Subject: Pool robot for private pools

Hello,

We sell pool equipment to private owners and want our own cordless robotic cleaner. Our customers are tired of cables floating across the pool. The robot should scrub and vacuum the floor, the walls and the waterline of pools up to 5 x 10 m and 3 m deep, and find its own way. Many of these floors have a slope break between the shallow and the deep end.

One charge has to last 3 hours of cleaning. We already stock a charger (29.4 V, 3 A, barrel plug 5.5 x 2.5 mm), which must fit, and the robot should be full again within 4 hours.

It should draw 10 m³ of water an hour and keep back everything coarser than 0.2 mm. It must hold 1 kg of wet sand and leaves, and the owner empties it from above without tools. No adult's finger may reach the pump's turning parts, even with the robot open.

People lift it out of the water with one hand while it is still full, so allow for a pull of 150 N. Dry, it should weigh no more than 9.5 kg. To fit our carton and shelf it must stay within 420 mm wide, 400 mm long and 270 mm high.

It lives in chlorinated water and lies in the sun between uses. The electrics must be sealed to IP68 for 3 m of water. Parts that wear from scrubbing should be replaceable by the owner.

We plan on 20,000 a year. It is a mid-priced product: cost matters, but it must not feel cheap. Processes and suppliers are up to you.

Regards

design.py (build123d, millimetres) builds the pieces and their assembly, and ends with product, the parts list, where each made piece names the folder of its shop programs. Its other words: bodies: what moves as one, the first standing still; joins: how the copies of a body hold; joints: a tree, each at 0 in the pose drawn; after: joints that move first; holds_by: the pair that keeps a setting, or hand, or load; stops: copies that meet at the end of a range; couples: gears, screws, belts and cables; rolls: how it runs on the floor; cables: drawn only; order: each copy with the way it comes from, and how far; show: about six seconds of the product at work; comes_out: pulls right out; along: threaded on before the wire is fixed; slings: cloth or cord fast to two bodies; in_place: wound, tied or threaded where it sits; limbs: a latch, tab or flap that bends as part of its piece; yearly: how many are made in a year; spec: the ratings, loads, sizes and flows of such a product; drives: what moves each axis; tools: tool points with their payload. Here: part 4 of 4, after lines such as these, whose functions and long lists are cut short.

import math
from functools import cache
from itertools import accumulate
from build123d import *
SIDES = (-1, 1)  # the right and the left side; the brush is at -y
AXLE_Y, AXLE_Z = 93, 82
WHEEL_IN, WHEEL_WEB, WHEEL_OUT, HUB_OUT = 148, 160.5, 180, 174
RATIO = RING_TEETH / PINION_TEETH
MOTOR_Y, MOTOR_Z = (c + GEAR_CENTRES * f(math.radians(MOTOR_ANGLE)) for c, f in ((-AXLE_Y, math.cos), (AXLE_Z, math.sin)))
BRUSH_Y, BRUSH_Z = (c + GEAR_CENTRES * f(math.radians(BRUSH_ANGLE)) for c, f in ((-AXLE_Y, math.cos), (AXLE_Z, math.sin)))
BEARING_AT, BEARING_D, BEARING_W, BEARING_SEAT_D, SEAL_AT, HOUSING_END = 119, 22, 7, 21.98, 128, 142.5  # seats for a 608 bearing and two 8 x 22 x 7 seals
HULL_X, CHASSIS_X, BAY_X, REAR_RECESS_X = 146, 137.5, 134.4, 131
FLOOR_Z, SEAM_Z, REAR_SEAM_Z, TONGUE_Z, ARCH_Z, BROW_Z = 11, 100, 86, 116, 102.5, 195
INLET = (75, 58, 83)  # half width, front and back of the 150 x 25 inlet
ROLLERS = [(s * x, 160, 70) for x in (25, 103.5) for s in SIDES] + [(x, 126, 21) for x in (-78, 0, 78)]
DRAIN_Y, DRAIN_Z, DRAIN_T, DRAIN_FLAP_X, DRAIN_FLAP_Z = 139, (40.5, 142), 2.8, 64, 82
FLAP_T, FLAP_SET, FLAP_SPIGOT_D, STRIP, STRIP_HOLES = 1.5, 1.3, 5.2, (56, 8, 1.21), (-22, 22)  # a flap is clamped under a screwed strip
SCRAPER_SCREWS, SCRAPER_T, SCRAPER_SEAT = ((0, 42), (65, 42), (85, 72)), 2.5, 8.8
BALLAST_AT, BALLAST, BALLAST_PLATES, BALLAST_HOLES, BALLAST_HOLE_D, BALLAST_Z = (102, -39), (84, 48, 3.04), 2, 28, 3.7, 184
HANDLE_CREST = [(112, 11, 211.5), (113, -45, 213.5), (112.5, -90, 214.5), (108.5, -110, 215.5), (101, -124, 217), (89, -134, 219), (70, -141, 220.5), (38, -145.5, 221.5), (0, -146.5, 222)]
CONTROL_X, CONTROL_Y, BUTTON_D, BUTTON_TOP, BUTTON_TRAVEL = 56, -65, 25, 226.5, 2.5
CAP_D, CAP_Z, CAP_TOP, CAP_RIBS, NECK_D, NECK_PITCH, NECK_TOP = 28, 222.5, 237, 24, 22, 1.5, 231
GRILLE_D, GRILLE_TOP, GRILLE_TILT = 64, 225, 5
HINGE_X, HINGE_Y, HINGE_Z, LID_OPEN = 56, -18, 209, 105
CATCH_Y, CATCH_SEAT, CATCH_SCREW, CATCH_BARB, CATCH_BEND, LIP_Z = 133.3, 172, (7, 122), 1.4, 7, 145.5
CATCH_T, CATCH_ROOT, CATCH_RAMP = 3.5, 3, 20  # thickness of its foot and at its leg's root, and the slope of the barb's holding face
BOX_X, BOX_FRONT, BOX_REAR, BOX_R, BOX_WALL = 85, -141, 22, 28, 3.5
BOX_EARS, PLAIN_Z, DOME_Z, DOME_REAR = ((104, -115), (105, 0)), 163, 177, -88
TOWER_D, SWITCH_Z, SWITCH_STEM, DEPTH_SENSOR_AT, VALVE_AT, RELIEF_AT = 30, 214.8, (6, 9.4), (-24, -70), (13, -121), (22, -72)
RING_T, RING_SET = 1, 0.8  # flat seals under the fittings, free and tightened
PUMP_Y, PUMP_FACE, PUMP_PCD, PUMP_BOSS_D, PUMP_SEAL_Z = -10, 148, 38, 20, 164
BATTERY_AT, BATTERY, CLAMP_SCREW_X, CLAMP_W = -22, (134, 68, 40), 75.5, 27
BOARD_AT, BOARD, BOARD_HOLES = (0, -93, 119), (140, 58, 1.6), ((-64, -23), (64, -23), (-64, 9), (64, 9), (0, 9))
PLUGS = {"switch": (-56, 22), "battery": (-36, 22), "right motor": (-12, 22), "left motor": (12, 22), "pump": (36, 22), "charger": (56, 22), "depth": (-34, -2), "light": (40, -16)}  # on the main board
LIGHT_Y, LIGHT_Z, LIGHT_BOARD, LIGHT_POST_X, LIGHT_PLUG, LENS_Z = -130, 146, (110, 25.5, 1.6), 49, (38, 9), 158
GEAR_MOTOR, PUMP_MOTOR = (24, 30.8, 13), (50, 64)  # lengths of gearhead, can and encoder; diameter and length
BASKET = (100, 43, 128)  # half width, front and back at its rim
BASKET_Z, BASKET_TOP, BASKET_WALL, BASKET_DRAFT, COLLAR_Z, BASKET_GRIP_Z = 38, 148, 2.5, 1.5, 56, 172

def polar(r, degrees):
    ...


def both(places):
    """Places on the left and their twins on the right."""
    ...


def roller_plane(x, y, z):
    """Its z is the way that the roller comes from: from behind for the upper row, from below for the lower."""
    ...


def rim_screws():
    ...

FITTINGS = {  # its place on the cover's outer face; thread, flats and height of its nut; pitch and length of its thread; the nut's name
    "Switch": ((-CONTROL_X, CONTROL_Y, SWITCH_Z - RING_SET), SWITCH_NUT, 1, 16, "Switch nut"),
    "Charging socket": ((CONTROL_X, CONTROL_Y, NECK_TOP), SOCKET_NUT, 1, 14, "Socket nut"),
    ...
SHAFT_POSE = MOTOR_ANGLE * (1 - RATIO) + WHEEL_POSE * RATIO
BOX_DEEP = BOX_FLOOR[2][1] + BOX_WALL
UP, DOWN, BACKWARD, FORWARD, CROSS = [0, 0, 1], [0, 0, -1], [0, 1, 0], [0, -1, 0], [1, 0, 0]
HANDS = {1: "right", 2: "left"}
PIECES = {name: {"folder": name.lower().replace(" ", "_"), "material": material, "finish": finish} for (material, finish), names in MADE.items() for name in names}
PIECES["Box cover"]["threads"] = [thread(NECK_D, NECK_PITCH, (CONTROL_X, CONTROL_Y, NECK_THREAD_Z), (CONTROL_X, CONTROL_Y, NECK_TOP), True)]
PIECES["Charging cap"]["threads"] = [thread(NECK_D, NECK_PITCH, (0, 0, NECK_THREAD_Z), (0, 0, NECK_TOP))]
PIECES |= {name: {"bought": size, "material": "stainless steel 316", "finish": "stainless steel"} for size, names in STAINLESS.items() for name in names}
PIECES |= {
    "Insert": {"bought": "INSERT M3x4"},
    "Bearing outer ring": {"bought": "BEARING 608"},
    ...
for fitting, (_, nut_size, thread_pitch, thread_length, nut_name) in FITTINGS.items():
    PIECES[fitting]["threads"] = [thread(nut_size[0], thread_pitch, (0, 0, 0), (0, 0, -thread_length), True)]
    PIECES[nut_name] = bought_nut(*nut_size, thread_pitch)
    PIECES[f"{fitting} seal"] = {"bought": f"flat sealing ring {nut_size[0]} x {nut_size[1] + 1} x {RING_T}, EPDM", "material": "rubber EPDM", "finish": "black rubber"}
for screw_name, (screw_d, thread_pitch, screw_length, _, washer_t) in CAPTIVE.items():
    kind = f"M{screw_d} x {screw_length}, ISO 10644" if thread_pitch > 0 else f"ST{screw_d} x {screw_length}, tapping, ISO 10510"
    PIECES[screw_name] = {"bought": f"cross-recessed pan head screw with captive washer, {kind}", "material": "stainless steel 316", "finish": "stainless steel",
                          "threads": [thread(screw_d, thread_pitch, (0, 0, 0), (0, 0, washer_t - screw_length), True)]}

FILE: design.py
def copies(name, count, first=1):
    return [f"{name}-{k}" for k in range(first, first + count)]


def share(name, each, k):
    """The k-th set of so many copies."""
    return copies(name, each, each * (k - 1) + 1)


def put(names, way=UP, travel=30):
    return {"put": [names] if isinstance(names, str) else names, "from": list(way), "travel": travel}


def group(name, *steps):
    return {"group": name, "steps": list(steps)}


def hinge(name, y, z, x, **more):
    return {"name": name, "type": "hinge", "on": "frame", "moves": name, "at": [x, y, z], "axis": CROSS, **more}


def lead(d, *points):
    return {"d": d, "finish": "black rubber", "through": [["frame", list(at), list(way)] for at, way in points]}


def plug(name):
    """Where a lead enters its plug on the main board."""
    x, y = PLUGS[name]
    return (x, BOARD_AT[1] + y, BOARD_AT[2] + BOARD[2] + 2), DOWN


def tower_lead(side, z, name):
    """Down a tower and round a loop, so that the cover lifts 80 before it is unplugged."""
    loop = (((62, -82, 151), (0, -1, 0)), ((47, -106, 151), (-1, 0, 0)), ((33, -94, 149), (0, 1, 0)), ((45, -81, 141), (1, 0.6, -0.3)))
    return lead(3.5, ((side * CONTROL_X, CONTROL_Y, z), DOWN), ((side * CONTROL_X, CONTROL_Y, PLAIN_Z + 6), DOWN), *[((side * x, y, z), (side * a, b, c)) for (x, y, z), (a, b, c) in loop], plug(name))


def side_steps(k, out):
    """Pinions, wheels, track and covers of one side."""
    pair = lambda name: [f"{name}-{k}", f"{name}-{k + 2}"]
    return [put(f"Brush bush-{k}", out), put(share("Bush screw", 2, k), out), put(pair("Pinion"), out), put([f"Pinion screw-{k}", f"Brush screw-{k}"], out),
            put(pair("Wheel bushing"), out, 50), put([f"Drive wheel-{k}", f"Idler wheel-{k}"], out, 50), put(pair("Retaining disc"), out), put(pair("Axle screw"), out),
            put(f"Track-{k}", out, 50), put(f"Side panel-{k}", out, 70), put(pair("Wheel cover"), out)]


def drive_steps(k, out):
    """One track drive, built aside and pushed into the box's port."""
    inward = [-c for c in out]
    flat = (0, *polar(-1, SHAFT_POSE))
    return [group(f"{HANDS[k]} motor", {"put": [f"Gear motor-{k}", f"Gear motor shaft-{k}"]}, put(f"Motor plate-{k}", out), put(share("Motor screw", 4, k), out),
                  put(f"Drive shaft-{k}", out), put(f"Set screw-{k}", flat, 10)),
            put(f"@{HANDS[k]} motor", out, 90), put(f"Housing O-ring-{k}", out, 70),
            group(f"{HANDS[k]} housing", {"put": [f"Bearing housing-{k}"]}, put([f"Bearing outer ring-{k}", f"Bearing inner ring-{k}"], inward, 50), put(f"Drive seal-{k}", out), put(f"Drive seal-{k + 2}", out)),
            put(f"@{HANDS[k]} housing", out, 70), put(share("Housing screw", 4, k), out)]


def brush_steps(k, out):
    return [group(f"{HANDS[k]} brush", {"put": [f"Brush core-{k}"]}, put(f"Brush skin-{k}", out, 130), put(f"Inner brush cap-{k}", [-c for c in out]), put(f"Outer brush cap-{k}", out)), put(f"@{HANDS[k]} brush", out)]


OUTWARD = [(k, [s, 0, 0]) for k, s in zip(HANDS, SIDES)]
RIM = len(rim_screws())
MESHES = copies("Long mesh", 2) + copies("Short mesh", 2)
THREAD_LOCKED = [("Propeller screw-1", "Pump rotor-1"), *[(f"{screw}-{k}", f"Drive shaft-{k}") for k in HANDS for screw in ("Set screw", "Pinion screw")]]
SCRAPER_FIXINGS = len(both(SCRAPER_SCREWS))
ENCODER_X = BOX_X - GEAR_MOTOR[0] - GEAR_MOTOR[1] - 9.5

product = {
    "name": "Cordless robotic pool cleaner",
    "yearly": 20000,
    "pieces": PIECES,
    "bodies": {
        "frame": ["Chassis-1"],
        **{f"{hand} wheel": [f"Drive wheel-{k}", f"Wheel cover-{k}"] for k, hand in HANDS.items()},
        **{f"{hand} idler": [f"Idler wheel-{k}", f"Wheel cover-{k + 2}"] for k, hand in HANDS.items()},
        **{f"{hand} pinion": [f"{name}-{k}" for name in ("Drive shaft", "Gear motor shaft", "Set screw", "Bearing inner ring", "Pinion", "Pinion screw")] for k, hand in HANDS.items()},
        **{f"{hand} brush": [f"{name}-{k}" for name in ("Brush core", "Brush skin", "Inner brush cap", "Outer brush cap", "Brush screw")] + [f"Pinion-{k + 2}"] for k, hand in HANDS.items()},
        "propeller": ["Pump rotor-1", "Propeller-1", "Propeller screw-1"],
        "lid": ["Lid-1", "Lid trim-1", "Lid catch-1", *copies("Hinge arm", 2), *copies("Arm screw", 4), *copies("Catch screw", 2)],
        "basket": ["Basket-1", "Basket cover-1", "Inlet flap-1", *share("Flap strip", 2, 2), *share("Flap screw", 4, 2), *MESHES],
        "button": ["Switch button-1", "Button cap-1"],
        "charging cap": ["Charging cap-1"],
        **{f"roller {k}": [f"Roller-{k}"] for k in range(1, len(ROLLERS) + 1)},
    },
    "joins": [
        *[[pin, "Chassis-1", "snap"] for pin in copies("Roller pin", len(ROLLERS))],
        *[[seal, "Shell-1", "glue"] for seal in copies("Baffle seal", 2)], ["Sensor hood-1", "Light board-1", "glue"],
        *[[insert, "Box base-1", "press"] for insert in copies("Insert", RIM)],  # knurled, and melted in hot
        *[[pad, "Battery clamp-1", "glue"] for pad in copies("Battery pad", 2)],
        *[[screw, shaft, "glue"] for screw, shaft in THREAD_LOCKED],  # anaerobic thread locker
        *[[seal, "Box cover-1", "press"] for seal in copies("Pump seal", 2)], ["Button cap-1", "Switch button-1", "glue"], ["Lid trim-1", "Lid-1", "glue"],
        *[[mesh, "Basket-1", "weld"] for mesh in MESHES], ["Basket gasket-1", "Chassis-1", "glue"],
        ["Basket cover-1", "Basket-1", "snap"],
        *[join for k in HANDS for join in (
            [f"Bearing outer ring-{k}", f"Bearing housing-{k}", "press"], *[[f"Drive seal-{n}", f"Bearing housing-{k}", "press"] for n in (k, k + 2)],
            [f"Float-{k}", "Shell-1", "press"], [f"Hinge pin-{k}", "Deck-1", "press"], [f"Side panel-{k}", "Chassis-1", "snap"],
            [f"Brush skin-{k}", f"Brush core-{k}", "press"], [f"Inner brush cap-{k}", f"Brush core-{k}", "glue"], [f"Outer brush cap-{k}", f"Brush core-{k}", "glue"],
            [f"Wheel cover-{k}", f"Drive wheel-{k}", "snap"], [f"Wheel cover-{k + 2}", f"Idler wheel-{k}", "snap"])],
    ],
    "joints": [
        *[joint for hand, s in zip(HANDS.values(), SIDES) for joint in (
            hinge(f"{hand} wheel", -AXLE_Y, AXLE_Z, s * WHEEL_WEB), hinge(f"{hand} idler", AXLE_Y, AXLE_Z, s * WHEEL_WEB),
            hinge(f"{hand} pinion", MOTOR_Y, MOTOR_Z, s * BEARING_AT), hinge(f"{hand} brush", BRUSH_Y, BRUSH_Z, s * CHASSIS_X))],
        {"name": "propeller", "type": "hinge", "on": "frame", "moves": "propeller", "at": [0, PUMP_Y, PUMP_FACE], "axis": DOWN},
        hinge("lid", HINGE_Y, HINGE_Z, 0, range=[0, LID_OPEN], after={"catch": CATCH_BEND}, holds_by=["Lid catch-1", "Shell-1"]),
        {"name": "basket", "type": "slide", "on": "frame", "moves": "basket", "at": [0, (BASKET[1] + BASKET[2]) / 2, BASKET_Z], "axis": UP, "range": [0, 150], "after": {"lid": LID_OPEN}, "comes_out": True, "holds_by": "hand"},
        {"name": "button", "type": "slide", "on": "frame", "moves": "button", "at": [-CONTROL_X, CONTROL_Y, SWITCH_Z], "axis": DOWN, "range": [0, BUTTON_TRAVEL], "holds_by": ["Switch button-1", "Switch-1"]},
        {"name": "charging cap", "type": "screw", "on": "frame", "moves": "charging cap", "at": [CONTROL_X, CONTROL_Y, CAP_Z], "axis": UP, "pitch": NECK_PITCH, "range": [0, 2160], "comes_out": True},
        *[hinge(f"roller {k}", y, z, x) for k, (x, y, z) in enumerate(ROLLERS, 1)],
    ],
    "stops": [{"joint": "lid", "at": 0, "between": ["Lid-1", "Shell-1"]}, {"joint": "lid", "at": LID_OPEN, "between": ["Hinge arm-1", "Deck-1"]}],
    "limbs": [
        {"name": "catch", "of": "Lid catch-1", "box": [[-14, CATCH_Y - 2, LIP_Z - 8], [14, CATCH_Y + 9, CATCH_SEAT - CATCH_T - 0.5]], "at": [0, CATCH_Y + 0.5, CATCH_SEAT - CATCH_T - 0.5], "axis": [-1, 0, 0], "range": [0, CATCH_BEND]},
        {"name": "inlet flap", "of": "Inlet flap-1", "box": [[-90, 5, -1], [90, 40, 3]], "at": [0, INLET[1] + 1, COLLAR_Z + FLAP_T], "axis": CROSS, "range": [0, 60]},
        *[{"name": f"{hand} drain flap", "of": f"Drain flap-{k}", "box": [[-35, 5, -1], [35, 40, 3]], "at": [s * DRAIN_FLAP_X, DRAIN_Y + DRAIN_T + FLAP_T, DRAIN_FLAP_Z - 5], "axis": CROSS, "range": [0, 10]}
          for (k, hand), s in zip(HANDS.items(), SIDES)],
    ],
    "couples": [couple for k, hand in HANDS.items() for couple in (
        {"follows": f"{hand} pinion", "drive": f"{hand} wheel", "ratio": RATIO, "between": [f"Pinion-{k}", f"Drive wheel-{k}"]},
        {"follows": f"{hand} brush", "drive": f"{hand} wheel", "ratio": RATIO, "between": [f"Pinion-{k + 2}", f"Drive wheel-{k}"]},
        {"follows": f"{hand} idler", "drive": f"{hand} wheel", "between": [f"Idler wheel-{k}", f"Drive wheel-{k}"], "belt": f"Track-{k}"})],
    "drives": [
        *[{"joint": f"{hand} wheel", "by": [f"Gear motor-{k}", f"Gear motor shaft-{k}"], "rated": 1.4, "peak": 4.8, "speed": 162} for k, hand in HANDS.items()],
        {"joint": "propeller", "by": ["Pump motor-1", "Pump rotor-1"], "rated": 0.12, "peak": 0.24, "speed": 16800},
    ],
    "rolls": {"along": FORWARD, "wheels": []},
    "tools": [{"on": "Basket-1", "at": [0, (BASKET[1] + BASKET[2]) / 2, COLLAR_Z], "payload_kg": 1}],  # wet sand and leaves
    "slings": [["Cap tether-1", "frame", "charging cap"]],  # a moulded strap that swivels on the cap
    # Rails. 25.2 V from the battery (7S2P, protected, 10 A) through a 6.3 A fuse and the latching switch, which cuts all drives: 3.3 A at the rated 80 W.
    #   3.3 V, 0.6 A from the main board's step-down converter, fed by the switched rail or the charger: controller with Wi-Fi, inertial sensor, encoders, depth sensor, light board.
    #   29.4 V, 3 A from the charger through the socket, a transistor and a Schottky diode to the battery. The controller blocks the drives, and opens the transistor only from 0 to 45 C in the pack.
    # Track motors (1.2 A stalled): a DRV8871 each, limited to 1.4 A; a six-core lead of 0.25 mm2 also carries the encoder, by which the controller finds a stall.
    # Pump motor (1.9 A rated, 3.3 A starting): a DRV8874 that reports the current; the controller stops it over 2.2 A (jammed) and under 0.5 A (in air). Two cores of 0.75 mm2, as for battery, switch and socket.
    # Depth sensor: I2C, four cores. Light board: five LEDs and the pulsed infrared wall sensor, five cores. There are no brakes, fans or moving cables.
    # Run time: 10 m3/h against 3.5 kPa take 24 W at the propeller and 32 W (1.3 A) from the pack; with 6.2 W a track and 2 W of logic, 90% of 161 Wh last 3.1 h.
    # Heat: 16 W of that stay in the box, whose wet walls pass 0.9 W/K: 48 C inside in a 30 C pool, and 66 C in the pump's driver (0.5 W). The controller stops at 55 C in the pack.
    "cables": [
        lead(4, ((PLUGS["battery"][0], 0, BOX_DEEP + BATTERY[2]), UP), ((PLUGS["battery"][0], -6, 112), (0, -0.3, 1)), ((PLUGS["battery"][0], -52, 142), FORWARD), plug("battery")),
        lead(3.5, ((PUMP_MOTOR[0] / 2 + 3, PUMP_Y, PUMP_FACE - PUMP_MOTOR[1] + 8), CROSS), ((58, 2, 92), CROSS), ((72, 2, 108), UP), ((56, 4, 126), (-1, 0, 0)), ((40, -14, 132), FORWARD), ((PLUGS["pump"][0], -52, 142), FORWARD), plug("pump")),
        *[lead(3, ((s * ENCODER_X, MOTOR_Y - 4, MOTOR_Z), (-s, 0, 0)), ((s * 8, MOTOR_Y, MOTOR_Z + 16), UP), ((s * 10, -59, 138), FORWARD), plug(f"{hand} motor")) for hand, s in zip(HANDS.values(), SIDES)],
        tower_lead(-1, SWITCH_Z - 37, "switch"),
        tower_lead(1, NECK_TOP + RING_SET - 18.5, "charger"),
        lead(2, ((*DEPTH_SENSOR_AT, PLAIN_Z + RING_SET - 13), DOWN), ((-22, -84, 138), FORWARD), ((-8, -114, 140), CROSS), ((4, -100, 142), BACKWARD), ((-12, -90, 145), (-1, 0, 0)), plug("depth")),
        lead(2, ((LIGHT_PLUG[0], LIGHT_Y + LIGHT_BOARD[2] + 2, LIGHT_Z + LIGHT_PLUG[1]), BACKWARD), plug("light")),
    ],
    "order": [
        {"put": ["Chassis-1"]},
        *[step for k, (x, y, z) in enumerate(ROLLERS, 1) for step in (
            group(f"roller {k}", {"put": [f"Roller-{k}"]}, put(f"Roller pin-{k}", CROSS)), put(f"@roller {k}", roller_plane(x, y, z).z_dir))],
        put("Scraper-1", DOWN), put(copies("Scraper screw", SCRAPER_FIXINGS), DOWN),
        group("drain", {"put": ["Drain wall-1"]}, put(copies("Drain flap", 2), BACKWARD), put(share("Flap strip", 2, 1), BACKWARD), put(share("Flap screw", 4, 1), BACKWARD)), put("@drain", UP, 100),
        # The sealed box is exchanged as one unit; its battery lies under the track motors and comes out only after them.
        group("box", {"put": ["Box base-1"]}, put(copies("Insert", RIM)), put("Battery-1", UP, 120),
              group("clamp", {"put": ["Battery clamp-1"]}, put(copies("Battery pad", 2), DOWN, 40)), put("@clamp", UP, 110), put(copies("Clamp screw", 2)),
              put("Main board-1", UP, 60), put(copies("Board screw", len(BOARD_HOLES))), group("light", {"put": ["Light board-1"]}, put("Sensor hood-1", FORWARD)), put("@light"),
              *[step for side in OUTWARD for step in drive_steps(*side)], put("Box gasket-1", UP, 50),
              group("cover", {"put": ["Box cover-1"]}, *[put(seal) for seal in copies("Pump seal", 2)], put([f"{name} seal-1" for name in FITTINGS]),
                    put([f"{name}-1" for name in FITTINGS if name != "Switch"]), put(["Switch-1", "Switch button-1"], UP, 50),
                    put([f"{nut}-1" for *_, nut in FITTINGS.values()], DOWN, 90),  # the towers' nuts lie in their traps, and switch and socket are tightened by their heads
                    group("pump", {"put": ["Pump motor-1", "Pump rotor-1"]}, put("Pump plate-1", UP, 60), put(copies("Pump motor screw", 4))),
                    put("@pump", DOWN, 70), put(copies("Pump plate screw", 4), DOWN)),
              put("@cover", UP, 100), put(copies("Rim screw", RIM)), put("Propeller-1"), put("Propeller screw-1"), put("Pump duct-1", UP, 80), put(copies("Duct screw", 4))),
        put("@box", UP, 120), put(copies("Box screw", 4)),
        group("basket", {"put": ["Basket-1"]}, put(MESHES, UP, 110), put("Inlet flap-1", UP, 100), put(share("Flap strip", 2, 2), UP, 100), put(share("Flap screw", 4, 2), UP, 100),
              put("Basket cover-1")),
        put("Basket gasket-1", UP, 90), put("@basket", UP, 120),
        group("top", {"put": ["Shell-1"]}, put(copies("Baffle seal", 2), UP, 60),
              group("deck", {"put": ["Deck-1"]}, put("Grille-1", DOWN), put(copies("Grille screw", 2), DOWN),
                    group("lid", {"put": ["Lid-1"]}, put("Lid trim-1"), put(copies("Hinge arm", 2), DOWN), put(copies("Arm screw", 4), DOWN), put("Lid catch-1", DOWN), put(copies("Catch screw", 2), DOWN)),
                    {"put": ["@lid"], "path": [[0, 0, -0.01], [0, 0, -30]]}, *[put(f"Hinge pin-{k}", out, 16) for k, out in OUTWARD]),
              put("@deck", UP, 100), put(copies("Deck screw", 4), DOWN),
              group("handle", {"put": ["Handle-1"]}, put("Handle grip-1", DOWN), put(copies("Grip screw", 4), DOWN)), put("@handle"), put(copies("Handle screw", 6), DOWN),
              *[put(share("Ballast", 2, k + 1), DOWN, 100) for k in range(BALLAST_PLATES)], put(copies("Ballast screw", 4), DOWN), put(copies("Float", 2), DOWN, 90)),
        put("@top", UP, 160), put(copies("Shell screw", 6), DOWN, 110), put("Button cap-1"), put("Cap O-ring-1"), put("Charging cap-1"), {"put": ["Cap tether-1"], "in_place": "tied"},  # the tether is stretched over tower and stud
        group("brush", {"put": ["Brush support-1"]}, *[step for side in OUTWARD for step in brush_steps(*side)]),
        put("@brush", DOWN, 100), put(copies("Support screw", 2), DOWN),
        *[step for side in OUTWARD for step in side_steps(*side)],
    ],
    "show": [
        {"move": {"button": BUTTON_TRAVEL}, "seconds": 0.3},
        {"light": True, "move": {"roll": round(math.tau * AXLE_Z), "right wheel": 360, "left wheel": 360, "propeller": 3600, "inlet flap": 45}, "seconds": 2.7, "steady": True},
        {"move": {"catch": CATCH_BEND, "inlet flap": 0, "button": 0}, "seconds": 0.3},
        {"move": {"lid": LID_OPEN}, "seconds": 1.2},
        {"move": {"basket": 150}, "seconds": 1.4},
    ],
    "spec": {"size": [380, 350, 240], "grams": 8300, "volts": 25.2, "watts": 80, "ip": 68, "run_hours": 3,
             "loads": [{"on": "Handle-1", "newtons": 150, "way": UP, "at": [0, HANDLE_CREST[-1][1], HANDLE_CREST[-1][2]]}],  # lifted out, full of water
             "flows": [{"of": "water", "bar": 0.05, "in": [0, 70, FLOOR_Z + 4], "out": [0, PUMP_Y, GRILLE_TOP - 4], "open": {"inlet flap": 60}, "bore": 7}]},  # the bore is a cell of the grille; the mesh passes 0.18
}
